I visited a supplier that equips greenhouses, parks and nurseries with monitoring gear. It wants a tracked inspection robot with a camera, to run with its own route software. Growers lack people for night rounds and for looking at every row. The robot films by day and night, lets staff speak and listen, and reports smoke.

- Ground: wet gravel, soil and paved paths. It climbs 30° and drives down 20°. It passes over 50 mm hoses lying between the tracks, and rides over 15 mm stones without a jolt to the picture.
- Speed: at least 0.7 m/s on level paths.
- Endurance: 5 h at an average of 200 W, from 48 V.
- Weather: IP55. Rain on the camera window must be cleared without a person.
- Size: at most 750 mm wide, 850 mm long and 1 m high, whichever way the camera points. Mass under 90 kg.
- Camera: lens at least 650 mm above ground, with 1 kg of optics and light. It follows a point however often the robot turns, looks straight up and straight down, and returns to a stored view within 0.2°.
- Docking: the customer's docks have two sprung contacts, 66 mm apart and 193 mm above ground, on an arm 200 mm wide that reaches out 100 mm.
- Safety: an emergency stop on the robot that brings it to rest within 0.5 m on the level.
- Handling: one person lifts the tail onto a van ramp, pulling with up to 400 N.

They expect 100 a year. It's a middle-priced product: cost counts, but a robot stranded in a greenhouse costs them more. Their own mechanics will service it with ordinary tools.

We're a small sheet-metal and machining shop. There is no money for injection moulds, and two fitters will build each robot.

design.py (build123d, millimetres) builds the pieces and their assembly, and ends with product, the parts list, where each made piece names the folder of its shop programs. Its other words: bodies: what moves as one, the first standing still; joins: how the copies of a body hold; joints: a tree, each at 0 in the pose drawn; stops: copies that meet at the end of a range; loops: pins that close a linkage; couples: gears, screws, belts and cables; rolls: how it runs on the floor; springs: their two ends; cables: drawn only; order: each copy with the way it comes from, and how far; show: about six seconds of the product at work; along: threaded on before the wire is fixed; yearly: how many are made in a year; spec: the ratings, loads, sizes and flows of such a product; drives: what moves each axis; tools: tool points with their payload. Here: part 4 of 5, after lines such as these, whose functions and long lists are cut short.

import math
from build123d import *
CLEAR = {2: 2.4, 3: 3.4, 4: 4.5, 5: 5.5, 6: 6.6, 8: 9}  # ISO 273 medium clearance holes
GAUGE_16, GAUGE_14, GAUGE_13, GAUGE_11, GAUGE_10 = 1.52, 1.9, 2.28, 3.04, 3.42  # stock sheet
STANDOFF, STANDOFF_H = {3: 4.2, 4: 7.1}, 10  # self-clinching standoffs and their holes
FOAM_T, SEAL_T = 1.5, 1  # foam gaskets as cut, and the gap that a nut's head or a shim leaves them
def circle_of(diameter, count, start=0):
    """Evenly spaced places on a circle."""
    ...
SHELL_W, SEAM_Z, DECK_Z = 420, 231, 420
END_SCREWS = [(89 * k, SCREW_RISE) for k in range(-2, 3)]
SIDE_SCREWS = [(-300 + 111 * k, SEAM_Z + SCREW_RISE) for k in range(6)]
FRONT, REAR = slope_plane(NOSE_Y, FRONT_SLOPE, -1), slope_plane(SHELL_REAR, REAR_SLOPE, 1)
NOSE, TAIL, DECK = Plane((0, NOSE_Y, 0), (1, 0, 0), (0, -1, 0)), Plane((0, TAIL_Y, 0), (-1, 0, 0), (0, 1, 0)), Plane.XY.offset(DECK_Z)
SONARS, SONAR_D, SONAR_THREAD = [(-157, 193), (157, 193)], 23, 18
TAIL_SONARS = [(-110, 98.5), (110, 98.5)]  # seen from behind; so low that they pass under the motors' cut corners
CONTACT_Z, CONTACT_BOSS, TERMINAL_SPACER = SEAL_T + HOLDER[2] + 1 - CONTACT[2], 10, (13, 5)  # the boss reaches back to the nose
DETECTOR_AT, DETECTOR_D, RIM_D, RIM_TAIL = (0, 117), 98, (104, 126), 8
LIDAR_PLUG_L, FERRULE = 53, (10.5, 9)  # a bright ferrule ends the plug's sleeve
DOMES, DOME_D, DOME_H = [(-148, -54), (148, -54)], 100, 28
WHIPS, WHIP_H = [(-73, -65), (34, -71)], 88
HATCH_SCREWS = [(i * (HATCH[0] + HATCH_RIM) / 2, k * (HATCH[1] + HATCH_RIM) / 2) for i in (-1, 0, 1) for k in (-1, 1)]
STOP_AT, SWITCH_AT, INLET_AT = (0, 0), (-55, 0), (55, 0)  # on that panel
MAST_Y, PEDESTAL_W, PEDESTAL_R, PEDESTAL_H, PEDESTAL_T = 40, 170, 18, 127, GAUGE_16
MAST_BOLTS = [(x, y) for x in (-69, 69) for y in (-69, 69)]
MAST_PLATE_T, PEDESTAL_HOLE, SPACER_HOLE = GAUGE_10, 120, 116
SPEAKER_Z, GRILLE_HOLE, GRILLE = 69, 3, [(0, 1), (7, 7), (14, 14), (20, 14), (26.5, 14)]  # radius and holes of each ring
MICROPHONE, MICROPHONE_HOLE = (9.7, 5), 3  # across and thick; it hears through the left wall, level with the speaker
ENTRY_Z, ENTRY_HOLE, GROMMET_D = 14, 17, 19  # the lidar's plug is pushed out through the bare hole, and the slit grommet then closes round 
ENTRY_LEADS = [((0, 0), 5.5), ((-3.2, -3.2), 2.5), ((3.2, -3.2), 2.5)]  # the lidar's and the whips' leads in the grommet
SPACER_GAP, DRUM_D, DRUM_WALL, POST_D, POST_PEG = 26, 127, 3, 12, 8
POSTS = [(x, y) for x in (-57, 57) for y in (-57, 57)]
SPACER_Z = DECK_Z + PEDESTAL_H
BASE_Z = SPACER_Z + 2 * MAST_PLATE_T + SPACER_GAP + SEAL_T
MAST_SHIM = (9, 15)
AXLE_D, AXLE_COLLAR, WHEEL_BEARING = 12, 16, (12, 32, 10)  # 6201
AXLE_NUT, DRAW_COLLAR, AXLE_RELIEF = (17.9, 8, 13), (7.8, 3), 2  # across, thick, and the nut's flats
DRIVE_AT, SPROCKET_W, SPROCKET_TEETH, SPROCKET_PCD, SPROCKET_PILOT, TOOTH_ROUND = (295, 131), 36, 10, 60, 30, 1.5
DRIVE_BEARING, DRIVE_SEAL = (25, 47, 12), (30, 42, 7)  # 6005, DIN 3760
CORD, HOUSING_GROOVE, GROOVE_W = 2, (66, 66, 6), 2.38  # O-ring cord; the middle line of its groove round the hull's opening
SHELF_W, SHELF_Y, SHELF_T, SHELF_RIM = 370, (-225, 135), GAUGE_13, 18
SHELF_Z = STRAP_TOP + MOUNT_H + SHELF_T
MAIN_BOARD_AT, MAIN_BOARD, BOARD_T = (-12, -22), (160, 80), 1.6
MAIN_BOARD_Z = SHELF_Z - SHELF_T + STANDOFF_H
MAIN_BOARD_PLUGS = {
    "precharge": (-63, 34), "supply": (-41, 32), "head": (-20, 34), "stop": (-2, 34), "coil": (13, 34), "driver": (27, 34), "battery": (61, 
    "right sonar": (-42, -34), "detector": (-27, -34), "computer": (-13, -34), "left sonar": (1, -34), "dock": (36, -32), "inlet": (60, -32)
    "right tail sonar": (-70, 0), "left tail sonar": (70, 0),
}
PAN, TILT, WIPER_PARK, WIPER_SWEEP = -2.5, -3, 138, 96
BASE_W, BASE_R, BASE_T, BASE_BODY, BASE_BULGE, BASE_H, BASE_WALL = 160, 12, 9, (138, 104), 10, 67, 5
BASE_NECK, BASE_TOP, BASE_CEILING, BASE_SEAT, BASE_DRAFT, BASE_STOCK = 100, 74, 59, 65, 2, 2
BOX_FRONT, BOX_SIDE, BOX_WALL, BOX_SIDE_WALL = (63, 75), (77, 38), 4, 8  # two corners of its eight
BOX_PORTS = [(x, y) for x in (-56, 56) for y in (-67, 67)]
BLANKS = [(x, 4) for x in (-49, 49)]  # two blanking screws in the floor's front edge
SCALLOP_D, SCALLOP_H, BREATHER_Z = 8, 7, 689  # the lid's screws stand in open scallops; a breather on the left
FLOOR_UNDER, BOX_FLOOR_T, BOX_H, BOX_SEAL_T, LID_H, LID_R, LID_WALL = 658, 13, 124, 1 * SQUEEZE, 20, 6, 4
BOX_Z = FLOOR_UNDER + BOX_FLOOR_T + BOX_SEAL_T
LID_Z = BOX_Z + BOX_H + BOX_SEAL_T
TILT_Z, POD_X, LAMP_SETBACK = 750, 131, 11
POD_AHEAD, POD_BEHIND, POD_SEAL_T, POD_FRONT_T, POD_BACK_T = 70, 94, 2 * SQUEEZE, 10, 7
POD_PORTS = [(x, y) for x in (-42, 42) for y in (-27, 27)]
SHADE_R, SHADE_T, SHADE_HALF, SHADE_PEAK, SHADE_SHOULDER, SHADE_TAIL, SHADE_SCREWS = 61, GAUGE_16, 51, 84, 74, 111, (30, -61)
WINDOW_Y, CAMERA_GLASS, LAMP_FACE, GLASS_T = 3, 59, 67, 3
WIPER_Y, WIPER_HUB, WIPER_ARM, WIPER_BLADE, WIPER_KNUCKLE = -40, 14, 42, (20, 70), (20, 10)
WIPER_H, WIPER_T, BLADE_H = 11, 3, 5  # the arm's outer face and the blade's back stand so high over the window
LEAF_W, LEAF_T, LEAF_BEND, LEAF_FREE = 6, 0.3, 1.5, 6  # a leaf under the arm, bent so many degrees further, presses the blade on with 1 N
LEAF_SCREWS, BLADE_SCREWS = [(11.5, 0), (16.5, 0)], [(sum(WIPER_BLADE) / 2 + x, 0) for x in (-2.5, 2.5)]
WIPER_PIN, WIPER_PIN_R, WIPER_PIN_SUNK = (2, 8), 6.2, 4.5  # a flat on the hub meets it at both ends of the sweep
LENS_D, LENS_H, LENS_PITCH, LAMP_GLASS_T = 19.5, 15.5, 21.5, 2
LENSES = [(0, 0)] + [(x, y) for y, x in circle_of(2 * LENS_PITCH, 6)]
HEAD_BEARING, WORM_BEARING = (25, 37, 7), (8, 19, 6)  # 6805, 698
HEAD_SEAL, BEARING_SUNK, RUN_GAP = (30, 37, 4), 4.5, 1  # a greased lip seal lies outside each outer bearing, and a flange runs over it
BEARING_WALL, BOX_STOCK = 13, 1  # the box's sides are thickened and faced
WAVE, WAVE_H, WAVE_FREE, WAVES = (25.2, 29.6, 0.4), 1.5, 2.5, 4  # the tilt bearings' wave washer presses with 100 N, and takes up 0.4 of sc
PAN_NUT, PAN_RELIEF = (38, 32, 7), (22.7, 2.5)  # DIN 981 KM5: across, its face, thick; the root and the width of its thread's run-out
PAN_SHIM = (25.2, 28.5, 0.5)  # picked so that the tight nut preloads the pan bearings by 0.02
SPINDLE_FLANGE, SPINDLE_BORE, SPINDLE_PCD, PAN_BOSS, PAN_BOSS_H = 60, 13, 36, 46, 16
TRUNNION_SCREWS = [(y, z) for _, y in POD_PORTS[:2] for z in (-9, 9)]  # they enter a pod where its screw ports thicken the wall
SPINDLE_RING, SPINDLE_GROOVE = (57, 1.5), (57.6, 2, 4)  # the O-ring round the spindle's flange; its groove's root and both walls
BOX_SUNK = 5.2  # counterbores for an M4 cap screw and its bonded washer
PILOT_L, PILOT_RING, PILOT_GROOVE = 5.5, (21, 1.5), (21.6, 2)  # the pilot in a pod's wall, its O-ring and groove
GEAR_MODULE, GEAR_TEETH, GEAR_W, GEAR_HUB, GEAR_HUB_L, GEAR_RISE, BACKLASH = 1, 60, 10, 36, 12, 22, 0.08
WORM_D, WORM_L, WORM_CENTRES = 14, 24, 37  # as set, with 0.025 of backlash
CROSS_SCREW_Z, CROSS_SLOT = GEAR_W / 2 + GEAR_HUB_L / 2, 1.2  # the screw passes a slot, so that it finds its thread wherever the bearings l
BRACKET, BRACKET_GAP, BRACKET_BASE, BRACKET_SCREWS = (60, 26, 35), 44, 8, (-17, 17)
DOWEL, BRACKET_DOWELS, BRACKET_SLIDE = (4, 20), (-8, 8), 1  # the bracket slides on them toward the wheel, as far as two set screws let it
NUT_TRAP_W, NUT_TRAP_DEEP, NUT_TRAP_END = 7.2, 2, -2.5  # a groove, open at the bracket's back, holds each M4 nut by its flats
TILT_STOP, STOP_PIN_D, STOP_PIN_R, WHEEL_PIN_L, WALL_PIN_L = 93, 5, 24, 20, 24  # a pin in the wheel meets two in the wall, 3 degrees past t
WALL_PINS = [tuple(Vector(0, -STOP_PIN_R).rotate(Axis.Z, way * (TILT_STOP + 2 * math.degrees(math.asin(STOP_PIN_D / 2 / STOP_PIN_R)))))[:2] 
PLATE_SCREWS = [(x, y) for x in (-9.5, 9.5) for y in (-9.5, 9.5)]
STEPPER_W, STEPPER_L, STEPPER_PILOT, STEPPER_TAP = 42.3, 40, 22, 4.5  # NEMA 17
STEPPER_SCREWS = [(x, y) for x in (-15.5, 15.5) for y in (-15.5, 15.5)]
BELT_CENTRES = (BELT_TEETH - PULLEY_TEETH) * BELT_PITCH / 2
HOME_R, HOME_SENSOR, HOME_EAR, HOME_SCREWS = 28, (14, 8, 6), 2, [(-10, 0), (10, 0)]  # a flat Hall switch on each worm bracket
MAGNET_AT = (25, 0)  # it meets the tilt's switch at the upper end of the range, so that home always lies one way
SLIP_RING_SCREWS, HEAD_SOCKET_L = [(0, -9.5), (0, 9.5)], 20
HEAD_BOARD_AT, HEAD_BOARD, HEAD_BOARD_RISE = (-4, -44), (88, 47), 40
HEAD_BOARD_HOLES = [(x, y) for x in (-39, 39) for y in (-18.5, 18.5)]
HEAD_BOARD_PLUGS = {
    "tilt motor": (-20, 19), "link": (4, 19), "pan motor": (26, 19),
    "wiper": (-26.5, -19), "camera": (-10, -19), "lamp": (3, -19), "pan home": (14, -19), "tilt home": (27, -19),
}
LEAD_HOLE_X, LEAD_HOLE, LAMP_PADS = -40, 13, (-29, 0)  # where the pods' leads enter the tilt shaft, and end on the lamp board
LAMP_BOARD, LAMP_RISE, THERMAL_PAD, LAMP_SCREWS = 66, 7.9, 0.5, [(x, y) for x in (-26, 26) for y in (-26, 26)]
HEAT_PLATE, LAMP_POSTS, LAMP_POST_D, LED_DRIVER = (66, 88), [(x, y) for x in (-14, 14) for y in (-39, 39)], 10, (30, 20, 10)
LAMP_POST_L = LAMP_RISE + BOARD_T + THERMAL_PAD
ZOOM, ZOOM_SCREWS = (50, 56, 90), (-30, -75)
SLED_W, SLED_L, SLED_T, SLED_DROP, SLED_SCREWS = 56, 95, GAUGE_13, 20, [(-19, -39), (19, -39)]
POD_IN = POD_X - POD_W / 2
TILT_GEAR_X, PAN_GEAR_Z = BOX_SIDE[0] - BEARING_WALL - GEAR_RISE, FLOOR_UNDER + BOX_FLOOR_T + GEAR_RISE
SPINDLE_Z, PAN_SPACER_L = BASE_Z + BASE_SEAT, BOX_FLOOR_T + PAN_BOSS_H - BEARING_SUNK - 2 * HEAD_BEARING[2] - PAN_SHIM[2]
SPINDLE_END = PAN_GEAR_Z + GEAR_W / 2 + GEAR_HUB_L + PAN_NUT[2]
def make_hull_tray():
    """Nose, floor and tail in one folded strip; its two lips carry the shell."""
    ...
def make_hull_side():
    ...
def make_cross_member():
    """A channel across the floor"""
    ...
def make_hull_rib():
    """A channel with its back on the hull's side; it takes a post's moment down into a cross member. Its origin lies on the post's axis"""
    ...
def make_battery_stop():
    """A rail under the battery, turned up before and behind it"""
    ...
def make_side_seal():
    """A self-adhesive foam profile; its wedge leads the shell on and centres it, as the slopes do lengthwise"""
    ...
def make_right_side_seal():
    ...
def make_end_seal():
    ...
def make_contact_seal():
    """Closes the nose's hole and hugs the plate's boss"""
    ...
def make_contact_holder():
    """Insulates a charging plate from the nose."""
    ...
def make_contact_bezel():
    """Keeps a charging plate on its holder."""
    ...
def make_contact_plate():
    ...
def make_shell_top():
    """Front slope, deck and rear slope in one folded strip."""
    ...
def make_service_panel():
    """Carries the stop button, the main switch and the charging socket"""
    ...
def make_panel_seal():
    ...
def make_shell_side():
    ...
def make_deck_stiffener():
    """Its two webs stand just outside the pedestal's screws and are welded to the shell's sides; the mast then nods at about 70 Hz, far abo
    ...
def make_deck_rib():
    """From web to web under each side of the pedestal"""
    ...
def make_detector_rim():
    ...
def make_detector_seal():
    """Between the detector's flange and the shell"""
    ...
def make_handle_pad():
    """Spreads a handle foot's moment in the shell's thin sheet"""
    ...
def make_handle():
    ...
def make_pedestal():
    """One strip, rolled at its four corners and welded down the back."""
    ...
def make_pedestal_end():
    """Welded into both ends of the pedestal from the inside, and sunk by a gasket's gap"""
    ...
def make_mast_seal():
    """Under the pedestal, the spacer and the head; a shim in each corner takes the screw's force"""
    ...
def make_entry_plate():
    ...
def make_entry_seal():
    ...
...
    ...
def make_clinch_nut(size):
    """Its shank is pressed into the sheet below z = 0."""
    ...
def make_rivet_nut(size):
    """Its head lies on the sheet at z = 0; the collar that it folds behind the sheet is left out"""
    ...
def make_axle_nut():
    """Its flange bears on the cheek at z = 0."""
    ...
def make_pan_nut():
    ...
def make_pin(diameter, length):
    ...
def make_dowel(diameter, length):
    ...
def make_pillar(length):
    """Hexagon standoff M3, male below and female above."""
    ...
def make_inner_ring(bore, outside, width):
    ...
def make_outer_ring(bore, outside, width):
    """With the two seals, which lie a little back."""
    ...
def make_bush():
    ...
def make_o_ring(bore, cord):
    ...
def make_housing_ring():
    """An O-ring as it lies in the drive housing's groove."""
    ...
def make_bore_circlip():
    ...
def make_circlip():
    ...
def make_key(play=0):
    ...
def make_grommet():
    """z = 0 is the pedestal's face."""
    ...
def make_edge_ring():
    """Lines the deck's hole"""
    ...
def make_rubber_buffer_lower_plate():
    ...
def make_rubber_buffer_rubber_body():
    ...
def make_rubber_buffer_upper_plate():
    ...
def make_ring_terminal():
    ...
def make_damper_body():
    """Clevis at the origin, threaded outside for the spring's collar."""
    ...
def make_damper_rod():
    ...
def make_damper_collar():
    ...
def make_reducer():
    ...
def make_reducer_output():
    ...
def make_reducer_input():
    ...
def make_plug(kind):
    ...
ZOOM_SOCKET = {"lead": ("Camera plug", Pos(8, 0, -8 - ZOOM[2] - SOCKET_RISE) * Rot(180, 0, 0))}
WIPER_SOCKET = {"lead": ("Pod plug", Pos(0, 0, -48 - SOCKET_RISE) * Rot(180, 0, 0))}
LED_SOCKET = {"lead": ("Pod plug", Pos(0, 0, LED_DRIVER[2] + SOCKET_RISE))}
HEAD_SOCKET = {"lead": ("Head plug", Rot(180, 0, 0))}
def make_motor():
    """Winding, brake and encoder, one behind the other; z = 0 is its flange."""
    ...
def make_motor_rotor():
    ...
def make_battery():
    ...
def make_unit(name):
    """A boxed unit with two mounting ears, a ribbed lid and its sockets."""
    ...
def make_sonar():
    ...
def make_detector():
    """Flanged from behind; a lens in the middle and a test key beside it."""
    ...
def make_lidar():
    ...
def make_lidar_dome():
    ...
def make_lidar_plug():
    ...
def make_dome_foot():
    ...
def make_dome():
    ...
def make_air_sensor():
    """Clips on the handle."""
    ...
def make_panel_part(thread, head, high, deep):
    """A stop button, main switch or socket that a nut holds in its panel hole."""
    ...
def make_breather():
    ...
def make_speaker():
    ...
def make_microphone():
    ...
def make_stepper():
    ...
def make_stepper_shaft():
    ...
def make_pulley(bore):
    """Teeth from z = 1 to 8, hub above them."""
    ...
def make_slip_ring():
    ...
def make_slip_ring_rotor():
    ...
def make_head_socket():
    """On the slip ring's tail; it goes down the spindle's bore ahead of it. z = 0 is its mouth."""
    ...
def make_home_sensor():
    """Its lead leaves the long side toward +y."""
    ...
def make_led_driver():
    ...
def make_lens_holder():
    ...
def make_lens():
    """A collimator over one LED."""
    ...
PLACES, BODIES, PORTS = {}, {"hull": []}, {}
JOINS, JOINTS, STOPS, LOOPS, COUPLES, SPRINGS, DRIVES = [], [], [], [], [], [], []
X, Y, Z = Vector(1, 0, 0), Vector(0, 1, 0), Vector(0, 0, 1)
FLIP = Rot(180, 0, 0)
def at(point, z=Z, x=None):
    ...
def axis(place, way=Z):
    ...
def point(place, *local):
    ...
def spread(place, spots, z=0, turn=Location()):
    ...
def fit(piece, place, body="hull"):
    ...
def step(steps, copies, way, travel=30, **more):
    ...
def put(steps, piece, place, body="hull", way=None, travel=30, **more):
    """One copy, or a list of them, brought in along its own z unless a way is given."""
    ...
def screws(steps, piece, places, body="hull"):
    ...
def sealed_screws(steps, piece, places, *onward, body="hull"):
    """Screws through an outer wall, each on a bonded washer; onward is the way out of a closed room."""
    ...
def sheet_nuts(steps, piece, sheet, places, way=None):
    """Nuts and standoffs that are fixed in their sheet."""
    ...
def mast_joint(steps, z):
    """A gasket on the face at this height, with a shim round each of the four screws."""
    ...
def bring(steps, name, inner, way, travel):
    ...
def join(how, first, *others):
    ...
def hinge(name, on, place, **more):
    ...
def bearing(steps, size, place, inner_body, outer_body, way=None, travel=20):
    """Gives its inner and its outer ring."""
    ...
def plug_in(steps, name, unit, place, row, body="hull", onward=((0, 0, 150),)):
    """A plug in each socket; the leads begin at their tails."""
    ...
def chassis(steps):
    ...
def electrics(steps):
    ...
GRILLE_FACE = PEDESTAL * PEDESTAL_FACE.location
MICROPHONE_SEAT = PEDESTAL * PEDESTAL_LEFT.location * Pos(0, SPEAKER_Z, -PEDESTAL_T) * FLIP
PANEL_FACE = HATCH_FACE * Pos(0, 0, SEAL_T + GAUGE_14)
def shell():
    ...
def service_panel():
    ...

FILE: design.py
def body(steps):
    bring(steps, "shell", shell(), Z, 120)
    for slope in (FRONT, REAR):
        screws(steps, "Button screw M4x12", spread(slope.location, END_SCREWS))
    for way in (-1, 1):
        screws(steps, "Black screw M4x12", [at((way * SHELL_W / 2, y, z), way * X) for y, z in SIDE_SCREWS])
    bring(steps, "service panel", service_panel(), REAR.z_dir, 55)
    screws(steps, "Button screw M4x12", spread(PANEL_FACE, HATCH_SCREWS))
    spacer, foot = [], Pos(0, MAST_Y, SPACER_Z + MAST_PLATE_T)
    lower = put(spacer, "Spacer foot", foot * Pos(0, 0, -MAST_PLATE_T))
    drum, crown = put(spacer, "Spacer drum", foot), []
    join("weld", lower, drum)
    posts = put(spacer, "Spacer post", spread(foot, POSTS))
    join("weld", lower, *posts)  # plug welds
    upper = put(crown, "Spacer top", foot * Pos(0, 0, SPACER_GAP))
    sheet_nuts(crown, "Weld nut", upper, spread(foot, MAST_BOLTS, SPACER_GAP, FLIP))
    bring(spacer, "spacer top", crown, Z, 30)
    join("weld", upper, drum, *posts)
    mast_joint(steps, SPACER_Z - SEAL_T)
    bring(steps, "spacer", spacer, Z, 20)
    put(steps, "Button screw M6x12", spread(foot, MAST_BOLTS), travel=14)
    mast_joint(steps, BASE_Z - SEAL_T)


BOX = Pos(0, MAST_Y, 0) * Rot(0, 0, PAN)
PODS = BOX * Pos(0, 0, TILT_Z) * Rot(TILT, 0, 0)
PAN_DRIVE, TILT_DRIVE = BOX * Pos(0, 0, PAN_GEAR_Z), BOX * at((TILT_GEAR_X, 0, TILT_Z), -X, -Y)
CAMERA, LAMP = PODS * at((-POD_X, 0, 0), -Y, X), PODS * at((POD_X, LAMP_SETBACK, 0), -Y, X)
HEAD_BOARD_PLACE = BOX * Pos(*HEAD_BOARD_AT, FLOOR_UNDER + BOX_FLOOR_T + HEAD_BOARD_RISE)


def worm_drive(name, place, angle, wheel):
    """Stepper, belt and worm on their bracket; angle is how far the axis stands from straight ahead."""
    steps, worm_body, rotor = [], f"{name} worm", f"{name} motor"
    line = place * at((0, WORM_CENTRES, 0), X, -Y)
    end = place * at((-BRACKET[0] / 2, WORM_CENTRES, 0), -X, -Y)
    shaft, outward = end * Pos(0, BELT_CENTRES), axis(end)
    put(steps, "Worm bracket", place * Pos(0, WORM_CENTRES, 0), "pan")
    sensor = place * Pos(0, HOME_R, BRACKET_BASE - GEAR_RISE)
    put(steps, "Home sensor", sensor, "pan")
    screws(steps, "Cap screw M2x6", spread(sensor, HOME_SCREWS, HOME_EAR), "pan")
    PORTS[f"{name} home"] = sensor * at((0, HOME_SENSOR[1] / 2, 2.5), Y)
    bearing(steps, 698, line * Pos(0, 0, WORM_SHOULDERS[1]), worm_body, "pan", outward, 70)
    worm = put(steps, "Worm", line * Rot(0, 0, -GEAR_TEETH * angle), worm_body, outward, 70)
    bearing(steps, 698, line * Pos(0, 0, WORM_SHOULDERS[0] - WORM_BEARING[2]), worm_body, "pan", outward, 35)
    put(steps, "Worm shim", line * Pos(0, 0, -BRACKET[0] / 2), "pan", outward, 35)
    put(steps, "Motor plate", end, "pan")
    screws(steps, "Button screw M3x8", spread(end, PLATE_SCREWS, GAUGE_11), "pan")
    motor = step(steps, [fit("Stepper", shaft, "pan"), fit("Stepper shaft", shaft, rotor)], axis(end, -Z))
    screws(steps, "Button screw M3x6", spread(shaft, STEPPER_SCREWS, GAUGE_11), "pan")
    pulleys = []
    for piece, seat, on, tip, length in (("Worm pulley", end, worm_body, (WORM_BEARING[0] - 0.01) / 2, 4), ("Motor pulley", shaft, rotor, 2, 6)):
        pulleys.append(put(steps, piece, seat * Pos(0, 0, 5.5), on, travel=20))
        screws(steps, f"Set screw M3x{length}", [seat * at((tip + length, 0, 18), X)], on)
    belt = put(steps, "Timing belt", end * Pos(0, 0, 7), "pan", in_place="wound")  # slipped on with the stepper slid in
    hinge(worm_body, "pan", line)
    hinge(rotor, "pan", line * Pos(0, -BELT_CENTRES))
    COUPLES.append({"follows": worm_body, "drive": name, "ratio": -GEAR_TEETH, "between": [worm, wheel]})
    COUPLES.append({"follows": rotor, "drive": worm_body, "between": pulleys[::-1], "belt": belt})
    DRIVES.append({"joint": name, "by": motor, "rated": 3.5, "peak": 8, "speed": 60 if name == "pan" else 40})  # 0.15 N m at 600 rpm x 60 x 0.39; the worm locks itself
    return steps


def worm_wheel(place, on):
    steps = []
    wheel = put(steps, "Worm wheel", place, on)
    join("glue", wheel, put(steps, "Magnet", place * Pos(*MAGNET_AT, -GEAR_W / 2), on, axis(place, -Z)))
    return steps, wheel


def fix_bracket(steps, place, wall):
    """Two dowels guide it, two set screws on them give the backlash, and two sealed screws from outside clamp it."""
    axle, spots = place * Pos(0, WORM_CENTRES), [(x, 0) for x in BRACKET_SCREWS]
    outside = axle * Pos(0, 0, -GEAR_RISE - BEARING_WALL)
    join("press", wall, *put(steps, "Dowel", spread(outside, [(x, 0) for x in BRACKET_DOWELS]), "pan", axis(place, -Z)))
    screws(steps, "Set screw M3x10", spread(axle * BRACKET_BACK.location, [(x, 0) for x in BRACKET_DOWELS], (DOWEL[0] - BRACKET[1]) / 2 + 10), "pan")
    put(steps, "Nut M4", spread(axle, spots, BRACKET_BASE - NUT_TRAP_DEEP - GEAR_RISE, Rot(0, 0, 30)), "pan", axis(place, Y), 20)
    sealed_screws(steps, "Cap screw M4x20", spread(outside, spots, BOX_SUNK, FLIP), body="pan")


def cross_screw(place):
    return [place * at((0, 1 - GEAR_HUB / 2, CROSS_SCREW_Z), -Y)]


def camera_front(place):
    steps, pivot, back = [], place * Pos(0, WIPER_Y), axis(place, -Z)
    plate = put(steps, "Camera front", place, "tilt")
    stop = put(steps, "Wiper stop", pivot * Pos(0, WIPER_PIN_R, POD_FRONT_T - WIPER_PIN_SUNK), "tilt")
    join("press", plate, stop)
    join("glue", plate, put(steps, "Camera window", place * Pos(0, WINDOW_Y, POD_FRONT_T - GLASS_T), "tilt"))  # bedded in silicone
    motor = step(steps, [fit("Wiper motor", pivot, "tilt"), fit("Wiper shaft", pivot * Pos(0, 0, -10) * Rot(0, 0, WIPER_PARK), "wiper")], back)
    sled = []
    put(sled, "Camera sled", place, "tilt")
    zoom = put(sled, "Zoom block", place * Pos(0, WINDOW_Y), "tilt", axis(place, Y))
    screws(sled, "Button screw M3x6", spread(place * SLED_TOP.location, [(z, 0) for z in ZOOM_SCREWS], -SLED_T, FLIP), "tilt")
    bring(steps, "zoom", sled, back, 60)
    screws(steps, "Button screw M3x8", spread(place, SLED_SCREWS, -SLED_T, FLIP), "tilt")
    plug_in(steps, "camera", zoom, place * Pos(0, WINDOW_Y), ZOOM_SOCKET, "tilt", ())
    plug_in(steps, "wiper", motor[0], pivot, WIPER_SOCKET, "tilt", ())
    arm, blade, face = [], [], pivot * Pos(0, 0, POD_FRONT_T + WIPER_H) * Rot(0, 0, WIPER_PARK)
    hub = put(arm, "Wiper arm", face, "wiper")
    put(blade, "Wiper spring", face, "wiper")
    put(blade, "Wiper blade", face * Pos(0, 0, BLADE_H - WIPER_H), "wiper", back)
    screws(blade, "Cap screw M2x3", spread(face, BLADE_SCREWS, BLADE_H - WIPER_H + LEAF_T), "wiper")
    bring(arm, "wiper blade", blade, back, 15)
    screws(arm, "Cap screw M2x3", spread(face, LEAF_SCREWS, -WIPER_T - LEAF_T, FLIP), "wiper")
    bring(steps, "wiper arm", arm, axis(place), 15)
    screws(steps, "Set screw M3x5", [face * at((-6.5, 0, -6), -X)], "wiper")
    hinge("wiper", "tilt", pivot * Pos(0, 0, POD_FRONT_T), range=[-WIPER_SWEEP, 0])
    STOPS.extend({"joint": "wiper", "at": angle, "between": [hub, stop]} for angle in (-WIPER_SWEEP, 0))  # it finds its park by running softly onto the stop
    DRIVES.append({"joint": "wiper", "by": motor, "rated": 0.2, "peak": 0.4, "speed": 180})
    return steps


def lamp_front(place):
    steps, light, centre = [], [], place * Pos(0, WINDOW_Y)
    plate = put(steps, "Lamp front", place, "tilt")
    put(steps, "Lens holder", centre * Pos(0, 0, POD_FRONT_T - LAMP_GLASS_T - GLASS_T), "tilt")
    join("glue", plate, put(steps, "Lamp window", centre * Pos(0, 0, POD_FRONT_T - LAMP_GLASS_T), "tilt"))  # bedded in silicone
    put(steps, "Lamp post", spread(centre, LAMP_POSTS, 0, FLIP), "tilt")
    rear = centre * Pos(0, 0, -LAMP_POST_L - GAUGE_11)
    sink = put(light, "Heat plate", rear, "tilt")
    put(light, "Thermal pad", centre * Pos(0, 0, -LAMP_POST_L), "tilt")
    board = put(light, "Lamp board", centre * Pos(0, 0, -LAMP_RISE - BOARD_T), "tilt")
    screws(light, "Button screw M3x6", spread(centre, LAMP_SCREWS, -LAMP_RISE), "tilt")
    join("glue", board, *put(light, "Lens", spread(centre, LENSES, -LAMP_RISE), "tilt"))
    driver = put(light, "LED driver", rear * FLIP, "tilt")
    join("glue", sink, driver)  # on thermal tape
    bring(steps, "light", light, axis(place, -Z), 20)
    screws(steps, "Cap screw M3x18", spread(rear, LAMP_POSTS, 0, FLIP), "tilt")
    plug_in(steps, "lamp", driver, rear * FLIP, LED_SOCKET, "tilt", ())
    PORTS["lamp"]["out"] = rear * at((-LED_DRIVER[0] / 2, 0, -LED_DRIVER[2] / 2), -X)
    PORTS["lamp"]["board"] = centre * at((*LAMP_PADS, 2 - LAMP_RISE), -X)
    return steps


def open_pod(kind, place, way, shank):
    """A pod's body on its trunnion."""
    steps, stub, wall = [], [], PODS * at((-way * POD_IN, 0, 0), way * X, -Z)
    put(steps, f"{kind} body", place, "tilt")
    put(stub, shank, wall, "tilt")
    put(stub, "Pilot ring", wall * Pos(0, 0, -PILOT_L / 2), "tilt", axis(wall, -Z), 8)
    bring(steps, f"{kind} trunnion", stub, axis(wall), 30)
    screws(steps, "Sunk screw M4x10", spread(wall, TRUNNION_SCREWS, POD_IN - BOX_SIDE[0] - RUN_GAP), "tilt")
    return steps


def close_pod(steps, kind, place, front):
    """Its leads have been pushed out from the box, small plug first; they are plugged in through the open back."""
    ahead, behind = place * Pos(0, 0, POD_AHEAD), place * Pos(0, 0, -POD_BEHIND) * Rot(0, 180, 0)
    put(steps, "Pod seal", ahead, "tilt")
    bring(steps, f"{kind} front", front(ahead * Pos(0, 0, POD_SEAL_T)), axis(place), 125)
    screws(steps, "Cap screw M3x16", spread(ahead, POD_PORTS, POD_SEAL_T + POD_FRONT_T - 3), "tilt")
    put(steps, "Pod seal", behind, "tilt")
    put(steps, "Pod back", behind * Pos(0, 0, POD_SEAL_T), "tilt")
    screws(steps, "Cap screw M3x12", spread(behind, POD_PORTS, POD_SEAL_T + POD_BACK_T - 3), "tilt")
    put(steps, "Sunshade", place, "tilt", axis(place, Y))
    screws(steps, "Button screw M3x6", [place * at((0, SHADE_R + SHADE_T, z), Y) for z in SHADE_SCREWS], "tilt")


def tilt_unit():
    """The box with the tilt drive and both pods, built open at top and bottom."""
    steps, seat = [], PODS * at((TILT_GEAR_X, 0, 0), -X, -Y)
    box = put(steps, "Head box", BOX * Pos(0, 0, BOX_Z), "pan")
    walls = [BOX * at((way * BOX_SIDE[0], 0, TILT_Z), way * X, way * Y) for way in (-1, 1)]
    for wall in walls:
        join("press", box, bearing(steps, 6805, wall * Pos(0, 0, -BEARING_SUNK - HEAD_BEARING[2]), "tilt", "pan")[1])
        join("press", box, put(steps, "Head seal", wall * Pos(0, 0, -HEAD_SEAL[2]), "pan"))
    stops = put(steps, "Wall pin", spread(walls[1], WALL_PINS, -WALL_PIN_L), "pan")
    join("press", box, *stops)
    put(steps, "Breather", BOX * Pos(0, 0, BOX_Z) * BREATHER.location, "pan")
    gear, wheel = worm_wheel(seat, "tilt")
    pin = put(gear, "Wheel pin", seat * Pos(0, -STOP_PIN_R, GEAR_W / 2 - WHEEL_PIN_L), "tilt", axis(seat, -Z))
    join("press", wheel, pin)
    bring(steps, "tilt drive", worm_drive("tilt", TILT_DRIVE, TILT, wheel), Z, 60)
    fix_bracket(steps, TILT_DRIVE, box)
    bring(steps, "tilt wheel", gear, -Z, 120)
    bring(steps, "camera pod", open_pod("Camera", CAMERA, 1, "Tilt shaft"), axis(BOX, -X), 170)
    put(steps, "Wave washer", PODS * at((BOX_SIDE[0] - BEARING_SUNK + WAVE_H / 2, 0, 0), X), "tilt", travel=10)
    bring(steps, "lamp pod", open_pod("Lamp", LAMP, -1, "Lamp trunnion"), axis(BOX, X), 70)
    screws(steps, "Cap screw M5x14", cross_screw(seat), "tilt")
    join("glue", "Tilt shaft-1", put(steps, "Lead bush", PODS * at((LEAD_HOLE_X, -7.5, 0), -Y), "tilt", travel=10))
    close_pod(steps, "Camera", CAMERA, camera_front)
    close_pod(steps, "Lamp", LAMP, lamp_front)
    ends = [way * TILT_STOP - TILT for way in (-1, 1)]
    hinge("tilt", "pan", BOX * at((0, 0, TILT_Z), X), range=ends)
    STOPS.extend({"joint": "tilt", "at": end, "between": [pin, stop]} for end, stop in zip(ends, stops))
    return steps


def head():
    steps, floor, mast = [], BOX * Pos(0, 0, FLOOR_UNDER), Pos(0, MAST_Y, 0)
    hinge("pan", "hull", mast * Pos(0, 0, FLOOR_UNDER))
    plate = put(steps, "Box floor", floor, "pan")
    screws(steps, "Cap screw M2x3", spread(floor * BOX_FACE.location, BLANKS), "pan")
    join("press", plate, bearing(steps, 6805, floor * Pos(0, 0, BEARING_SUNK), "hull", "pan", -Z)[1])
    join("press", plate, put(steps, "Head seal", floor, "pan", -Z))
    put(steps, "Bearing spacer", floor * Pos(0, 0, BEARING_SUNK + HEAD_BEARING[2]))
    put(steps, "Pan shim", floor * Pos(0, 0, BEARING_SUNK + HEAD_BEARING[2] + PAN_SPACER_L))
    join("press", plate, bearing(steps, 6805, floor * Pos(0, 0, BOX_FLOOR_T + PAN_BOSS_H - HEAD_BEARING[2]), "hull", "pan")[1])
    spindle, seat, tail = [], mast * Pos(0, 0, PAN_GEAR_Z), mast * Pos(0, 0, SPINDLE_Z)
    hollow = put(spindle, "Pan spindle", tail * Rot(0, 0, -90))
    put(spindle, "Spindle ring", mast * Pos(0, 0, SPINDLE_Z + sum(SPINDLE_GROOVE[1:]) / 2), way=-Z, travel=8)
    bring(steps, "spindle", spindle, -Z, 60)
    gear, wheel = worm_wheel(seat, "hull")
    bring(steps, "pan wheel", gear, Z, 30)
    screws(steps, "Cap screw M5x10", cross_screw(seat))
    put(steps, "Pan nut", mast * Pos(0, 0, SPINDLE_END - PAN_NUT[2]), travel=12)
    ring = mast * Pos(0, 0, SPINDLE_END) * Rot(0, 0, -90)
    socket = put(steps, "Head socket", tail, travel=70)
    join("glue", hollow, socket)
    step(steps, [fit("Slip ring", ring), fit("Slip ring rotor", ring, "pan")], Z)
    screws(steps, "Cap screw M2x6", spread(ring, SLIP_RING_SCREWS, 2))
    bring(steps, "pan drive", worm_drive("pan", PAN_DRIVE, PAN, wheel), axis(BOX, Y), 50)
    fix_bracket(steps, PAN_DRIVE, plate)
    put(steps, "Long pillar", spread(HEAD_BOARD_PLACE, HEAD_BOARD_HOLES, -HEAD_BOARD_RISE), "pan")
    put(steps, "Head board", HEAD_BOARD_PLACE, "pan")
    screws(steps, "Button screw M3x6", spread(HEAD_BOARD_PLACE, HEAD_BOARD_HOLES, BOARD_T), "pan")
    put(steps, "Box seal", BOX * Pos(0, 0, BOX_Z - BOX_SEAL_T), "pan", travel=100)
    bring(steps, "tilt unit", tilt_unit(), Z, 100)
    screws(steps, "Cap screw M4x20", spread(floor, BOX_PORTS, BOX_SUNK, FLIP), "pan")
    put(steps, "Box seal", BOX * Pos(0, 0, LID_Z - BOX_SEAL_T), "pan")
    put(steps, "Box lid", BOX * Pos(0, 0, LID_Z), "pan")
    screws(steps, "Cap screw M4x25", spread(BOX, BOX_PORTS, LID_Z + LID_H - SCALLOP_H), "pan")
    put(steps, "Head base", mast * Pos(0, 0, BASE_Z), way=-Z)
    screws(steps, "Cap screw M4x12", spread(mast, circle_of(SPINDLE_PCD, 4, 45), BASE_Z + BASE_CEILING, FLIP))
    plug_in(steps, "head", socket, tail, HEAD_SOCKET, onward=[(0, 0, -70)])  # drawn up out of the mast, and plugged in while the head hangs over it
    return steps


ORDER = []
chassis(ORDER)
electrics(ORDER)
body(ORDER)
bring(ORDER, "head", head(), Z, 20)
for x, y in MAST_BOLTS:
    put(ORDER, "Washer M8", Pos(x, MAST_Y + y, BASE_Z + BASE_T), path=[(0, 0, 5), (x, y, 0)])
screws(ORDER, "Cap screw M8x25", spread(Pos(0, MAST_Y, BASE_Z + BASE_T + 1.6), MAST_BOLTS))


# Leads. A port is a place whose z points along the lead that leaves it.
# Those from the shell, the service panel and the head are 300 longer than drawn, so that these can be lifted and unplugged, and all are tied in looms


def lead(d, colour, start, end, *corners, bodies=("hull",)):
    """A lead between two ports, round the corners at a radius of three diameters and more. bodies: what carries each corner; the last one carries the rest."""
    radius, line = 3 * d + 1, [start.position, *map(Vector, corners), end.position]
    ways = [(b - a).normalized() for a, b in zip(line, line[1:])]
    through = [[bodies[0], line[0], ways[0]]]
    for k, (corner, before, after) in enumerate(zip(line[1:], ways, ways[1:])):
        back, on = radius * math.tan(math.radians(before.get_angle(after)) / 2), bodies[min(k, len(bodies) - 1)]
        if back > 0.1:
            through += [[on, corner - before * back, before], [on, corner + after * back, after]]
    through.append([bodies[-1], line[-1], ways[-1]])
    CABLES.append({"d": d, "finish": f"{colour} rubber", "through": [[on, *([round(v, 3) for v in w] for w in (p, way))] for on, p, way in through]})


def ahead(port, distance):
    return (port * Pos(0, 0, distance)).position


def overhead(d, colour, start, end, height, *first):
    """A lead that takes its first corners, crosses the shelf at a height above it, and comes down to its end."""
    out, back = [Vector(c) for c in first] or [ahead(start, 3 * d + 2)], ahead(end, 3 * d + 2)
    level = [(p.X, p.Y, SHELF_Z + height) for p in (out[-1], back)]
    lead(d, colour, start, end, *out, *level, back)


def round_the_shelf(d, colour, socket, end, height, rise=0, behind=15):
    """From the battery or the motor driver, up behind the shelf."""
    out = ahead(socket, rise)
    overhead(d, colour, socket, end, height, *[out] * (rise > 0), (out.X, SHELF_Y[1] + behind, out.Z))


def poles(port):
    """The plus and the minus core of a power plug."""
    return port * Pos(0, 5.5), port * Pos(0, -5.5)


def down_the_mast(d, colour, start, end, height, x, y, *first):
    """Through the pedestal's foot and the deck."""
    overhead(d, colour, start, end, height, *first, (x, y, Vector((first or [start.position])[-1]).Z))

def hull_leads():
    battery, driver, block, fuse, contactor = (PORTS[name] for name in ("Battery", "Motor driver", "Terminal block", "Fuse holder", "Contactor"))
    computer, router, receiver, amplifier = (PORTS[name] for name in ("Computer", "Router", "Satellite receiver", "Amplifier"))
    high, low, safety = PORTS["Converter 24 V"], PORTS["Converter 12 V"], PORTS["Safety relay"]
    board = {name: Pos(*MAIN_BOARD_AT, MAIN_BOARD_Z + BOARD_T + 7) * Pos(*spot) for name, spot in MAIN_BOARD_PLUGS.items()}
    stop, switch, inlet = (PANEL_FACE * Pos(*spot, -deep) * FLIP for spot, deep in ((STOP_AT, 47), (SWITCH_AT, 45), (INLET_AT, 20)))
    pack, bus_in, bus_out, drive = (poles(port) for port in (battery["main"], block["in"], block["out"], driver["supply"]))
    round_the_shelf(5, "red", pack[0], fuse["in"], 75)
    overhead(5, "red", switch * Pos(-5, 0), fuse["out"], 66, ahead(switch * Pos(-5, 0), 34))
    overhead(5, "red", switch * Pos(5, 0), bus_in[0], 88, ahead(switch * Pos(5, 0), 34))
    round_the_shelf(5, "black", pack[1], bus_in[1], 98)
    overhead(5, "red", bus_out[0], contactor["in"], 104)
    round_the_shelf(5, "red", drive[0], contactor["out"], 96, 52, 22)
    round_the_shelf(5, "black", drive[1], bus_out[1], 82, 40)
    overhead(5, "black", block["24 V"], high["in"], 96)
    overhead(5, "black", block["12 V"], low["in"], 74)
    for side in ("right", "left"):
        for d, colour, role in ((9, "orange", "motor"), (4.5, "green", "encoder")):
            start, end = driver[f"{side} {role}"], PORTS[f"{side} motor"][role]
            up, back = ahead(start, 3 * d + 5), ahead(end, 3 * d + 5)
            lead(d, colour, start, end, up, (back.X, back.Y, up.Z), back)
    overhead(4.5, "yellow", stop, safety["button"], 78, ahead(stop, 32))
    overhead(4.5, "yellow", safety["board"], board["stop"], 60)
    round_the_shelf(4.5, "yellow", driver["stop"], safety["driver"], 103, 22, 29)
    overhead(3.5, "yellow", board["coil"], contactor["coil"], 92)
    overhead(2.5, "red", block["precharge"], board["precharge"] * Pos(-1.3, 0), 80)
    round_the_shelf(2.5, "red", driver["precharge"], board["precharge"] * Pos(1.3, 0), 102, 18, 7)
    round_the_shelf(3.5, "violet", driver["bus"], board["driver"], 86, 30)
    overhead(3.5, "violet", computer["bus"], board["computer"], 116)
    overhead(4, "black", high["computer"], computer["supply"], 72)
    overhead(2.5, "red", high["lidar"], computer["lidar"] * Pos(0, -3.5), 77)  # the lidar lead's supply pair, which leaves it at the Ethernet plug's boot
    overhead(3, "black", high["receiver"], receiver["supply"], 74)
    overhead(4, "black", low["board"], board["supply"], 68)
    overhead(3, "black", low["amplifier"], amplifier["supply"], 66)
    overhead(3, "black", low["router"], router["supply"], 82)
    overhead(4, "blue", computer["router"], router["data"], 66)
    overhead(3.5, "grey", computer["receiver"], receiver["data"], 94)
    overhead(3, "grey", computer["sound"], amplifier["sound"], 90)
    round_the_shelf(5, "black", battery["charge"], board["battery"], 66)
    overhead(5, "black", inlet, board["inlet"], 60, ahead(inlet, 34))
    for way, contact, colour in zip((-1, 1), PORTS["Contacts"], ("black", "red")):
        overhead(3, colour, contact, board["dock"] * Pos(2 * way, 0), 84 + 2 * way, ahead(contact, 11), (way * 50, -290, ahead(contact, 11).Z), (way * 85, SHELF_Y[0] - 12, 290))
    for spot, name in zip(SONARS, ("right sonar", "left sonar")):
        sonar = NOSE.location * Pos(*spot, -24) * FLIP
        overhead(3.5, "black", sonar, board[name], 96, ahead(sonar, 62))
    for spot, name in zip(TAIL_SONARS, ("left tail sonar", "right tail sonar")):  # under the motor, and up in front of it
        sonar = TAIL.location * Pos(*spot, -24) * FLIP
        dip = ahead(sonar, 78) - 5 * Z
        overhead(3.5, "black", sonar, board[name], 87, dip, (dip.X, 170, 220))
    detector = FRONT.location * Pos(*DETECTOR_AT) * Pos(0, 32, -28) * FLIP
    lead(3, "white", detector, board["detector"], ahead(detector, 16), (*tuple(board["detector"].position)[:2], ahead(detector, 16).Z))
    for spot, socket in zip(DOMES, (receiver["right"], receiver["left"])):
        overhead(3, "black", Pos(*spot, DECK_Z - 16) * FLIP, socket, 100)
    entry = (GRILLE_FACE * Pos(0, ENTRY_Z)).position
    down_the_mast(5.5, "black", PORTS["lidar"], computer["lidar"] * Pos(0, 1.5), 104, 0, 10)
    for spot, way, ((x, z), d), socket in zip(WHIPS, (-1, 1), ENTRY_LEADS[1:], (router["right"], router["left"])):
        foot, gate = Vector(*spot, DECK_Z + 2.5), entry + Vector(x, -14, z)
        toward = Vector(gate.X - foot.X, gate.Y - 4 - foot.Y).normalized()
        down_the_mast(d, "black", at(foot + toward * 14.5, toward), socket, 104 + 1.5 * way, way * 12, 14, gate, gate + Y * 34)
    down_the_mast(3, "black", GRILLE_FACE * Pos(0, SPEAKER_Z, -PEDESTAL_T - 26) * FLIP, amplifier["speaker"] * Pos(0, 1.5), 112, 0, 24)
    down_the_mast(2, "grey", MICROPHONE_SEAT * Pos(0, 0, MICROPHONE[1]), amplifier["speaker"] * Pos(0, -1.5), 115, 24, MAST_Y)
    for way, socket, colour, height in ((1, board["head"], "black", 108), (-1, computer["head"], "blue", 98)):
        overhead(4, colour, PORTS["head"]["lead"] * Pos(0, 2.2 * way), socket, height)
    lead(6, "black", Pos(0, MAST_Y, SPINDLE_END - 20) * FLIP, Pos(0, MAST_Y, SPINDLE_Z + HEAD_SOCKET_L))


def head_leads():
    board = {name: HEAD_BOARD_PLACE * Pos(*spot, BOARD_T + 6) for name, spot in HEAD_BOARD_PLUGS.items()}

    def in_box(d, name, start, *corners, height):
        lead(d, "black", start, board[name], *(point(BOX, *c) for c in corners), (*tuple(board[name].position)[:2], height), bodies=("pan",))

    def from_pod(d, name, corners, x, z, height):
        """Along the tilt shaft, out of its side, and in a slack loop to the board."""
        shaft = [point(PODS, LEAD_HOLE_X + x, y, z) for y in (0, -32)]
        loop = [point(BOX, LEAD_HOLE_X + x, -32, height), (*tuple(board[name].position)[:2], height)]
        lead(d, "black", PORTS[name]["lead"], board[name], *corners, *shaft, *loop, bodies=["tilt"] * (len(corners) + 2) + ["pan"])

    in_box(3.5, "link", BOX * at((0, 0, SPINDLE_END + 8)), (0, 0, 737), height=737)
    in_box(3, "pan motor", BOX * at((STEPPER_L - BRACKET[0] / 2, WORM_CENTRES, 730), X), (22, WORM_CENTRES, 730), height=730)
    in_box(3, "tilt motor", BOX * at((0, BRACKET[0] / 2 - STEPPER_L, 775), -Y), (0, -24, 775), height=745)
    low, inner = PORTS["pan home"].position.Z, BOX_SIDE[0] - BEARING_WALL - BRACKET_BASE - 2.5
    in_box(2.2, "pan home", PORTS["pan home"], (0, 56, low), (45, 56, low), (45, -55, low), (45, -55, 736), height=736)
    in_box(2.2, "tilt home", PORTS["tilt home"], (inner, 0, 806), (inner, -42, 806), (inner, -42, 730), height=730)
    from_pod(3.5, "camera", [point(CAMERA, x, WINDOW_Y, z) for x, z in ((8, -55), (34, -55), (34, 0))], 0, 2.5, 781)
    from_pod(2.5, "wiper", [point(CAMERA, x, y, 0) for x, y in ((0, WIPER_Y), (32, WIPER_Y), (32, -2.5))], -1.5, -2.5, 788)
    from_pod(2.5, "lamp", [point(LAMP, 0, WINDOW_Y, LAMP_SETBACK)], 2, -2, 794)
    out, pads = PORTS["lamp"]["out"], PORTS["lamp"]["board"]
    lead(1.6, "black", out, pads, ahead(out, 24), ahead(pads, 10), bodies=("tilt",))


# Supply: a 48 V 30 Ah pack, through the 40 A fuse and the main switch to the terminal block (6 mm2), which has a 10 A fuse for each converter.
#   48 V, 30 A peak: block > contactor > motor driver. Each 400 W motor with its brake has an orange lead (4 x 1.5 + 2 x 0.5 mm2), and its encoder a green one.
#   Precharge, 0.8 A at most: block, 1 A fuse > relay and 68 ohm on the vehicle board > motor driver. The contactor closes when the driver reports 90% of the pack's voltage.
#   24 V, 5 A: block > converter > one fused outlet each for the computer, the lidar (0.27 A) and the satellite receiver.
#   12 V, 10 A: block > converter > vehicle board (safety relay), router and amplifier (loudspeaker and microphone, a pair each in one plug).
#   12 V for the head's camera, lamp and logic, 1.3 A: vehicle board, 2 A fuse > one way of the slip ring.
#   12 V for the head's three motors, 2.6 A: vehicle board, stop relay and 3 A fuse > two ways of the slip ring; three more carry the return.
#   3.3 V, 0.1 A: a regulator on the vehicle board and on the head board.
#   Charging, 54.6 V, 5 A: nose plates or rear socket > a blocking diode each, a switch and a 10 A fuse on the vehicle board > the pack's separate, fused charging port.
#   The pack can't feed back to plates or socket. Nothing carries mains: the charger stays in the dock.
#   Main minus, charging minus and the 12 and 24 V ground are three separate nets, so nothing bridges the pack's protection.
# Stop button: each of its two contacts is one channel of the safety relay, which finds a short or a break in their lead. A category 1 stop, without software of the robot's:
#   at once the head's motors lose their supply, and the driver's quick stop ramps both tracks down over 0.8 s, whatever their speed (0.35 m from full speed);
#   after 1 s the relay opens both torque-off channels and the contactor, and the spring brakes fall in on standing tracks.
#   It starts again only on the operator's reset, and only through the contactor's mirror contact, which a welded contactor holds open.
# The controller ramps ordinary stops at 0.5 m/s2. The robot is rated to climb 30 degrees and to descend 20.
# A loss of supply locks the tracks at once, so the inertial sensor limits the speed: 0.85 m/s up to 5 degrees of slope, 0.4 up to 20, and above that 0.2 climbing and 0.1 backing down.
# The controller caps turns at 40 degrees a second, so that the head can keep its aim.
# Vehicle board: CAN to the computer, the motor driver and the head; inputs for the four ultrasonic sensors and the detector.
#   The two sensors on the tail stop the robot when it reverses toward someone.
# Slip ring: six ways carry the supplies, four the camera's Ethernet and two CAN. One plug under the spindle parts the head from the robot.
# Head board: a 1.5 A stepper driver each for pan and tilt, two Hall inputs, a bridge and a two-channel encoder input for the wiper,
#   a switch for the lamp's 350 mA driver, 12 V and Ethernet for the camera.
# The M8 signal plugs share one pinning, so that a swap harms nothing.
CABLES = []
hull_leads()
head_leads()


def copies(name, piece):
    return [place * piece for place in PLACES[name]]


if __name__ == "__main__":
    assembly = Compound(children=[
        *copies("Hull tray", make_hull_tray()),  # Hull tray
        *copies("Hull side", make_hull_side()),  # Hull side
        *copies("Cross member", make_cross_member()),  # Cross member
        *copies("Hull rib", make_hull_rib()),  # Hull rib
        *copies("Battery stop", make_battery_stop()),  # Battery stop
        *copies("Side seal", make_side_seal()),  # Side seal
        *copies("Right side seal", make_right_side_seal()),  # Right side seal
        *copies("End seal", make_end_seal()),  # End seal
        *copies("Contact seal", make_contact_seal()),  # Contact seal
        *copies("Contact holder", make_contact_holder()),  # Contact holder
        *copies("Contact bezel", make_contact_bezel()),  # Contact bezel
        *copies("Contact plate", make_contact_plate()),  # Contact plate
        *copies("Shell top", make_shell_top()),  # Shell top
        *copies("Shell side", make_shell_side()),  # Shell side
        *copies("Service panel", make_service_panel()),  # Service panel
        *copies("Panel seal", make_panel_seal()),  # Panel seal
        *copies("Deck stiffener", make_deck_stiffener()),  # Deck stiffener
        *copies("Deck rib", make_deck_rib()),  # Deck rib
        *copies("Detector rim", make_detector_rim()),  # Detector rim
        *copies("Detector seal", make_detector_seal()),  # Detector seal
        *copies("Handle pad", make_handle_pad()),  # Handle pad
        *copies("Handle", make_handle()),  # Handle
        *copies("Pedestal", make_pedestal()),  # Pedestal
        *copies("Pedestal end", make_pedestal_end()),  # Pedestal end
        *copies("Entry plate", make_entry_plate()),  # Entry plate
        *copies("Entry seal", make_entry_seal()),  # Entry seal
        *copies("Mast seal", make_mast_seal()),  # Mast seal
        *copies("Spacer foot", make_spacer_foot()),  # Spacer foot
        *copies("Spacer top", make_spacer_top()),  # Spacer top
        *copies("Spacer drum", make_spacer_drum()),  # Spacer drum
        *copies("Spacer post", make_spacer_post()),  # Spacer post
        *copies("Battery strap", make_battery_strap()),  # Battery strap
        *copies("Battery pad", make_battery_pad()),  # Battery pad
        *copies("Shelf", make_shelf()),  # Shelf
        *copies("Vehicle board", make_vehicle_board()),  # Vehicle board
        *copies("Side frame", make_side_frame()),  # Side frame
        *copies("Frame post", make_frame_post()),  # Frame post
        *copies("Pivot boss", make_pivot_boss()),  # Pivot boss
        *copies("Long arm", make_long_arm()),  # Long arm
        *copies("Short arm", make_short_arm()),  # Short arm
        *copies("Arm hub", make_arm_hub()),  # Arm hub
        *copies("Pivot pin", make_pivot_pin()),  # Pivot pin
        *copies("Roller axle", make_roller_axle()),  # Roller axle
        *copies("Damper pin", make_damper_pin()),  # Damper pin
        *copies("Wheel axle", make_wheel_axle()),  # Wheel axle
        *copies("Spring pin", make_spring_pin()),  # Spring pin
        *copies("Wheel sleeve", make_wheel_sleeve()),  # Wheel sleeve
        *copies("Roller sleeve", make_roller_sleeve()),  # Roller sleeve
        *copies("Road wheel", make_road_wheel()),  # Road wheel
        *copies("Roller", make_roller()),  # Roller
        *copies("Spring", make_spring()),  # Spring
        *copies("Crossbar", make_crossbar()),  # Crossbar
        *copies("Idler cheek", make_idler_cheek()),  # Idler cheek
        *copies("Idler", make_idler()),  # Idler
        *copies("Idler axle", make_idler_axle()),  # Idler axle
        *copies("Sprocket", make_sprocket()),  # Sprocket
        *copies("Drive housing", make_drive_housing()),  # Drive housing
        *copies("Drive spacer", make_drive_spacer()),  # Drive spacer
        *copies("Sprocket shaft", make_sprocket_shaft()),  # Sprocket shaft
        *copies("Head base", make_head_base()),  # Head base
        *copies("Head box", make_head_box()),  # Head box
        *copies("Box seal", make_box_seal()),  # Box seal
        *copies("Box floor", make_box_floor()),  # Box floor
        *copies("Box lid", make_box_lid()),  # Box lid
        *copies("Pan spindle", make_pan_spindle()),  # Pan spindle
        *copies("Bearing spacer", make_bearing_spacer()),  # Bearing spacer
        *copies("Tilt shaft", make_tilt_shaft()),  # Tilt shaft
        *copies("Lamp trunnion", make_lamp_trunnion()),  # Lamp trunnion
        *copies("Worm wheel", make_worm_wheel()),  # Worm wheel
        *copies("Worm", make_worm()),  # Worm
        *copies("Worm bracket", make_worm_bracket()),  # Worm bracket
        *copies("Motor plate", make_motor_plate()),  # Motor plate
        *copies("Head board", make_head_board()),  # Head board
        *copies("Camera body", make_camera_body()),  # Camera body
        *copies("Lamp body", make_lamp_body()),  # Lamp body
        *copies("Pod seal", make_pod_seal()),  # Pod seal
        *copies("Pod back", make_pod_back()),  # Pod back
        *copies("Camera front", make_camera_front()),  # Camera front
        *copies("Lamp front", make_lamp_front()),  # Lamp front
        *copies("Sunshade", make_sunshade()),  # Sunshade
        *copies("Camera sled", make_camera_sled()),  # Camera sled
        *copies("Wiper arm", make_wiper_arm()),  # Wiper arm
        *copies("Wiper spring", make_wiper_spring()),  # Wiper spring
        *copies("Lamp board", make_lamp_board()),  # Lamp board
        *copies("Heat plate", make_heat_plate()),  # Heat plate
        *copies("Air sensor", make_air_sensor()),  # Air sensor
        *copies("Amplifier", make_unit("Amplifier")),  # Amplifier
        *copies("Antenna dome", make_dome()),  # Antenna dome
        *copies("Antenna foot", make_dome_foot()),  # Antenna foot
        *copies("Antenna plug", make_plug("Antenna plug")),  # Antenna plug
        *copies("Antenna seal", make_ring(DOME_D - 10, DOME_D, 3.5)),  # Antenna seal
        *copies("Axle nut", make_axle_nut()),  # Axle nut
        *copies("Axle washer", make_ring(6.6, 22, 2)),  # Axle washer
        *copies("Battery", make_battery()),  # Battery
        *copies("Black screw M4x12", make_button_screw(4, 12)),  # Black screw M4x12
        *copies("Black screw M6x16", make_button_screw(6, 16)),  # Black screw M6x16
        *copies("Bore circlip", make_bore_circlip()),  # Bore circlip
        *copies("Branch plug", make_plug("Branch plug")),  # Branch plug
        *copies("Breather", make_breather()),  # Breather
        *copies("Buffer plate", make_rubber_buffer_upper_plate()),  # Buffer plate
        *copies("Buffer rubber", make_rubber_buffer_rubber_body()),  # Buffer rubber
        *copies("Buffer stud", make_rubber_buffer_lower_plate()),  # Buffer stud
        *copies("Button screw M3x10", make_button_screw(3, 10)),  # Button screw M3x10
        *copies("Button screw M3x16", make_button_screw(3, 16)),  # Button screw M3x16
        *copies("Button screw M3x6", make_button_screw(3, 6)),  # Button screw M3x6
        *copies("Button screw M3x8", make_button_screw(3, 8)),  # Button screw M3x8
        *copies("Button screw M4x12", make_button_screw(4, 12)),  # Button screw M4x12
        *copies("Button screw M4x6", make_button_screw(4, 6)),  # Button screw M4x6
        *copies("Button screw M4x8", make_button_screw(4, 8)),  # Button screw M4x8
        *copies("Button screw M5x12", make_button_screw(5, 12)),  # Button screw M5x12
        *copies("Button screw M6x12", make_button_screw(6, 12)),  # Button screw M6x12
        *copies("Button screw M8x16", make_button_screw(8, 16)),  # Button screw M8x16
        *copies("Camera plug", make_plug("Camera plug")),  # Camera plug
        *copies("Camera window", make_pin(CAMERA_GLASS, GLASS_T)),  # Camera window
        *copies("Cap screw M2x3", make_cap_screw(2, 3)),  # Cap screw M2x3
        *copies("Cap screw M2x6", make_cap_screw(2, 6)),  # Cap screw M2x6
        *copies("Cap screw M2x8", make_cap_screw(2, 8)),  # Cap screw M2x8
        *copies("Cap screw M3x12", make_cap_screw(3, 12)),  # Cap screw M3x12
        *copies("Cap screw M3x16", make_cap_screw(3, 16)),  # Cap screw M3x16
        *copies("Cap screw M3x18", make_cap_screw(3, 18)),  # Cap screw M3x18
        *copies("Cap screw M4x12", make_cap_screw(4, 12)),  # Cap screw M4x12
        *copies("Cap screw M4x20", make_cap_screw(4, 20)),  # Cap screw M4x20
        *copies("Cap screw M4x25", make_cap_screw(4, 25)),  # Cap screw M4x25
        *copies("Cap screw M5x10", make_cap_screw(5, 10)),  # Cap screw M5x10
        *copies("Cap screw M5x14", make_cap_screw(5, 14)),  # Cap screw M5x14
        *copies("Cap screw M5x16", make_cap_screw(5, 16)),  # Cap screw M5x16
        *copies("Cap screw M5x20", make_cap_screw(5, 20)),  # Cap screw M5x20
        *copies("Cap screw M6x12", make_cap_screw(6, 12)),  # Cap screw M6x12
        *copies("Cap screw M6x20", make_cap_screw(6, 20)),  # Cap screw M6x20
        *copies("Cap screw M6x30", make_cap_screw(6, 30)),  # Cap screw M6x30
        *copies("Cap screw M8x20", make_cap_screw(8, 20)),  # Cap screw M8x20
        *copies("Cap screw M8x25", make_cap_screw(8, 25)),  # Cap screw M8x25
        *copies("Charge plug", make_plug("Charge plug")),  # Charge plug
        *copies("Charge socket", make_panel_part(20, 24, 6, 20)),  # Charge socket
        *copies("Circlip", make_circlip()),  # Circlip
        *copies("Clinch nut M4", make_clinch_nut(4)),  # Clinch nut M4
        *copies("Clinch nut M6", make_clinch_nut(6)),  # Clinch nut M6
        *copies("Coil plug", make_plug("Coil plug")),  # Coil plug
        *copies("Computer", make_unit("Computer")),  # Computer
        *copies("Computer plug", make_plug("Computer plug")),  # Computer plug
        *copies("Contactor", make_unit("Contactor")),  # Contactor
        *copies("Converter 12 V", make_unit("Converter 12 V")),  # Converter 12 V
        *copies("Converter 24 V", make_unit("Converter 24 V")),  # Converter 24 V
        *copies("Damper body", make_damper_body()),  # Damper body
        *copies("Damper collar", make_damper_collar()),  # Damper collar
        *copies("Damper rod", make_damper_rod()),  # Damper rod
        *copies("Detector", make_detector()),  # Detector
        *copies("Dowel", make_dowel(*DOWEL)),  # Dowel
        *copies("Draw collar", make_ring(5, *DRAW_COLLAR)),  # Draw collar
        *copies("Edge ring", make_edge_ring()),  # Edge ring
        *copies("Encoder plug", make_plug("Encoder plug")),  # Encoder plug
        *copies("Ethernet plug", make_plug("Ethernet plug")),  # Ethernet plug
        *copies("Fuse holder", make_unit("Fuse holder")),  # Fuse holder
        *copies("Grommet", make_grommet()),  # Grommet
        *copies("Head plug", make_plug("Head plug")),  # Head plug
        *copies("Head seal", make_ring(*HEAD_SEAL)),  # Head seal
        *copies("Head socket", make_head_socket()),  # Head socket
        *copies("Hex screw M5x25", make_hex_screw(5, 25)),  # Hex screw M5x25
        *copies("Hex screw M5x40", make_hex_screw(5, 40)),  # Hex screw M5x40
        *copies("Home sensor", make_home_sensor()),  # Home sensor
        *copies("Housing ring", make_housing_ring()),  # Housing ring
        *copies("Inner ring 6005", make_inner_ring(*DRIVE_BEARING)),  # Inner ring 6005
        *copies("Inner ring 6201", make_inner_ring(*WHEEL_BEARING)),  # Inner ring 6201
        *copies("Inner ring 6805", make_inner_ring(*HEAD_BEARING)),  # Inner ring 6805
        *copies("Inner ring 698", make_inner_ring(*WORM_BEARING)),  # Inner ring 698
        *copies("Key", make_key()),  # Key
        *copies("Lamp post", make_ring(CLEAR[3], LAMP_POST_D, LAMP_POST_L)),  # Lamp post
        *copies("Lamp window", make_pin(LAMP_FACE, LAMP_GLASS_T)),  # Lamp window
        *copies("Lead bush", make_ring(11.6, LEAD_HOLE - 0.05, 6.5)),  # Lead bush
        *copies("LED driver", make_led_driver()),  # LED driver
        *copies("Lens", make_lens()),  # Lens
        *copies("Lens holder", make_lens_holder()),  # Lens holder
        *copies("Lidar", make_lidar()),  # Lidar
        *copies("Lidar dome", make_lidar_dome()),  # Lidar dome
        *copies("Lidar ferrule", make_dowel(*FERRULE)),  # Lidar ferrule
        *copies("Lidar plug", make_lidar_plug()),  # Lidar plug
        *copies("Lip seal", make_ring(*DRIVE_SEAL)),  # Lip seal
        *copies("Lock nut M4", make_lock_nut()),  # Lock nut M4
        *copies("Long pillar", make_pillar(HEAD_BOARD_RISE)),  # Long pillar
        *copies("Magnet", make_pin(4, 2)),  # Magnet
        *copies("Main switch", make_panel_part(22, 29, 14, 45)),  # Main switch
        *copies("Mast shim", make_ring(*MAST_SHIM, SEAL_T)),  # Mast shim
        *copies("Microphone", make_microphone()),  # Microphone
        *copies("Motor", make_motor()),  # Motor
        *copies("Motor driver", make_unit("Motor driver")),  # Motor driver
        *copies("Motor plug", make_plug("Motor plug")),  # Motor plug
        *copies("Motor pulley", make_pulley(5)),  # Motor pulley
        *copies("Motor rotor", make_motor_rotor()),  # Motor rotor
        *copies("Nut M12", make_nut(12, 18, 6)),  # Nut M12
        *copies("Nut M18", make_nut(18, 24, 4)),  # Nut M18
        *copies("Nut M20", make_nut(20, 26, 4)),  # Nut M20
        *copies("Nut M22", make_nut(22, 28, 6)),  # Nut M22
        *copies("Nut M4", make_nut(4, 7, 3.2)),  # Nut M4
        *copies("Outer ring 6005", make_outer_ring(*DRIVE_BEARING)),  # Outer ring 6005
        *copies("Outer ring 6201", make_outer_ring(*WHEEL_BEARING)),  # Outer ring 6201
        *copies("Outer ring 6805", make_outer_ring(*HEAD_BEARING)),  # Outer ring 6805
        *copies("Outer ring 698", make_outer_ring(*WORM_BEARING)),  # Outer ring 698
        *copies("Pan nut", make_pan_nut()),  # Pan nut
        *copies("Pan shim", make_ring(*PAN_SHIM)),  # Pan shim
        *copies("Pilot ring", make_o_ring(*PILOT_RING)),  # Pilot ring
        *copies("Pivot bush", make_bush()),  # Pivot bush
        *copies("Plug", make_plug("Plug")),  # Plug
        *copies("Pod plug", make_plug("Pod plug")),  # Pod plug
        *copies("Pole plug", make_plug("Pole plug")),  # Pole plug
        *copies("Power plug", make_plug("Power plug")),  # Power plug
        *copies("Reducer", make_reducer()),  # Reducer
        *copies("Reducer input", make_reducer_input()),  # Reducer input
        *copies("Reducer output", make_reducer_output()),  # Reducer output
        *copies("Ring terminal", make_ring_terminal()),  # Ring terminal
        *copies("Rivet nut M3", make_rivet_nut(3)),  # Rivet nut M3
        *copies("Rivet nut M4", make_rivet_nut(4)),  # Rivet nut M4
        *copies("Router", make_unit("Router")),  # Router
        *copies("Safety plug", make_plug("Safety plug")),  # Safety plug
        *copies("Safety relay", make_unit("Safety relay")),  # Safety relay
        *copies("Satellite receiver", make_unit("Satellite receiver")),  # Satellite receiver
        *copies("Sealing washer M3", make_ring(3.6, 7.5, 1)),  # Sealing washer M3
        *copies("Sealing washer M4", make_ring(4.5, 7, 1)),  # Sealing washer M4
        *copies("Sealing washer M5", make_ring(5.7, 9, 1)),  # Sealing washer M5
        *copies("Sealing washer M6", make_ring(6.7, 11, 1)),  # Sealing washer M6
        *copies("Sealing washer M8", make_ring(8.7, 14, 1)),  # Sealing washer M8
        *copies("Set screw M3x10", make_set_screw(3, 10)),  # Set screw M3x10
        *copies("Set screw M3x4", make_set_screw(3, 4)),  # Set screw M3x4
        *copies("Set screw M3x5", make_set_screw(3, 5)),  # Set screw M3x5
        *copies("Set screw M3x6", make_set_screw(3, 6)),  # Set screw M3x6
        *copies("Shaft ring", make_o_ring(SPROCKET_PILOT - 2 * CORD, CORD)),  # Shaft ring
        *copies("Slip ring", make_slip_ring()),  # Slip ring
        *copies("Slip ring rotor", make_slip_ring_rotor()),  # Slip ring rotor
        *copies("Sonar", make_sonar()),  # Sonar
        *copies("Sonar face", make_pin(16.95, 6)),  # Sonar face
        *copies("Speaker", make_speaker()),  # Speaker
        *copies("Spindle ring", make_o_ring(*SPINDLE_RING)),  # Spindle ring
        *copies("Standoff M3", make_ring(3, STANDOFF[3], STANDOFF_H)),  # Standoff M3
        *copies("Standoff M4", make_ring(4, STANDOFF[4], STANDOFF_H)),  # Standoff M4
        *copies("Stepper", make_stepper()),  # Stepper
        *copies("Stepper shaft", make_stepper_shaft()),  # Stepper shaft
        *copies("Stop button", make_panel_part(22, 39, 39, 47)),  # Stop button
        *copies("Sunk screw M4x10", make_sunk_screw(4, 10)),  # Sunk screw M4x10
        *copies("Supply plug", make_plug("Supply plug")),  # Supply plug
        *copies("Terminal block", make_unit("Terminal block")),  # Terminal block
        *copies("Terminal spacer", make_ring(4.3, *TERMINAL_SPACER)),  # Terminal spacer
        *copies("Thermal pad", make_thermal_pad()),  # Thermal pad
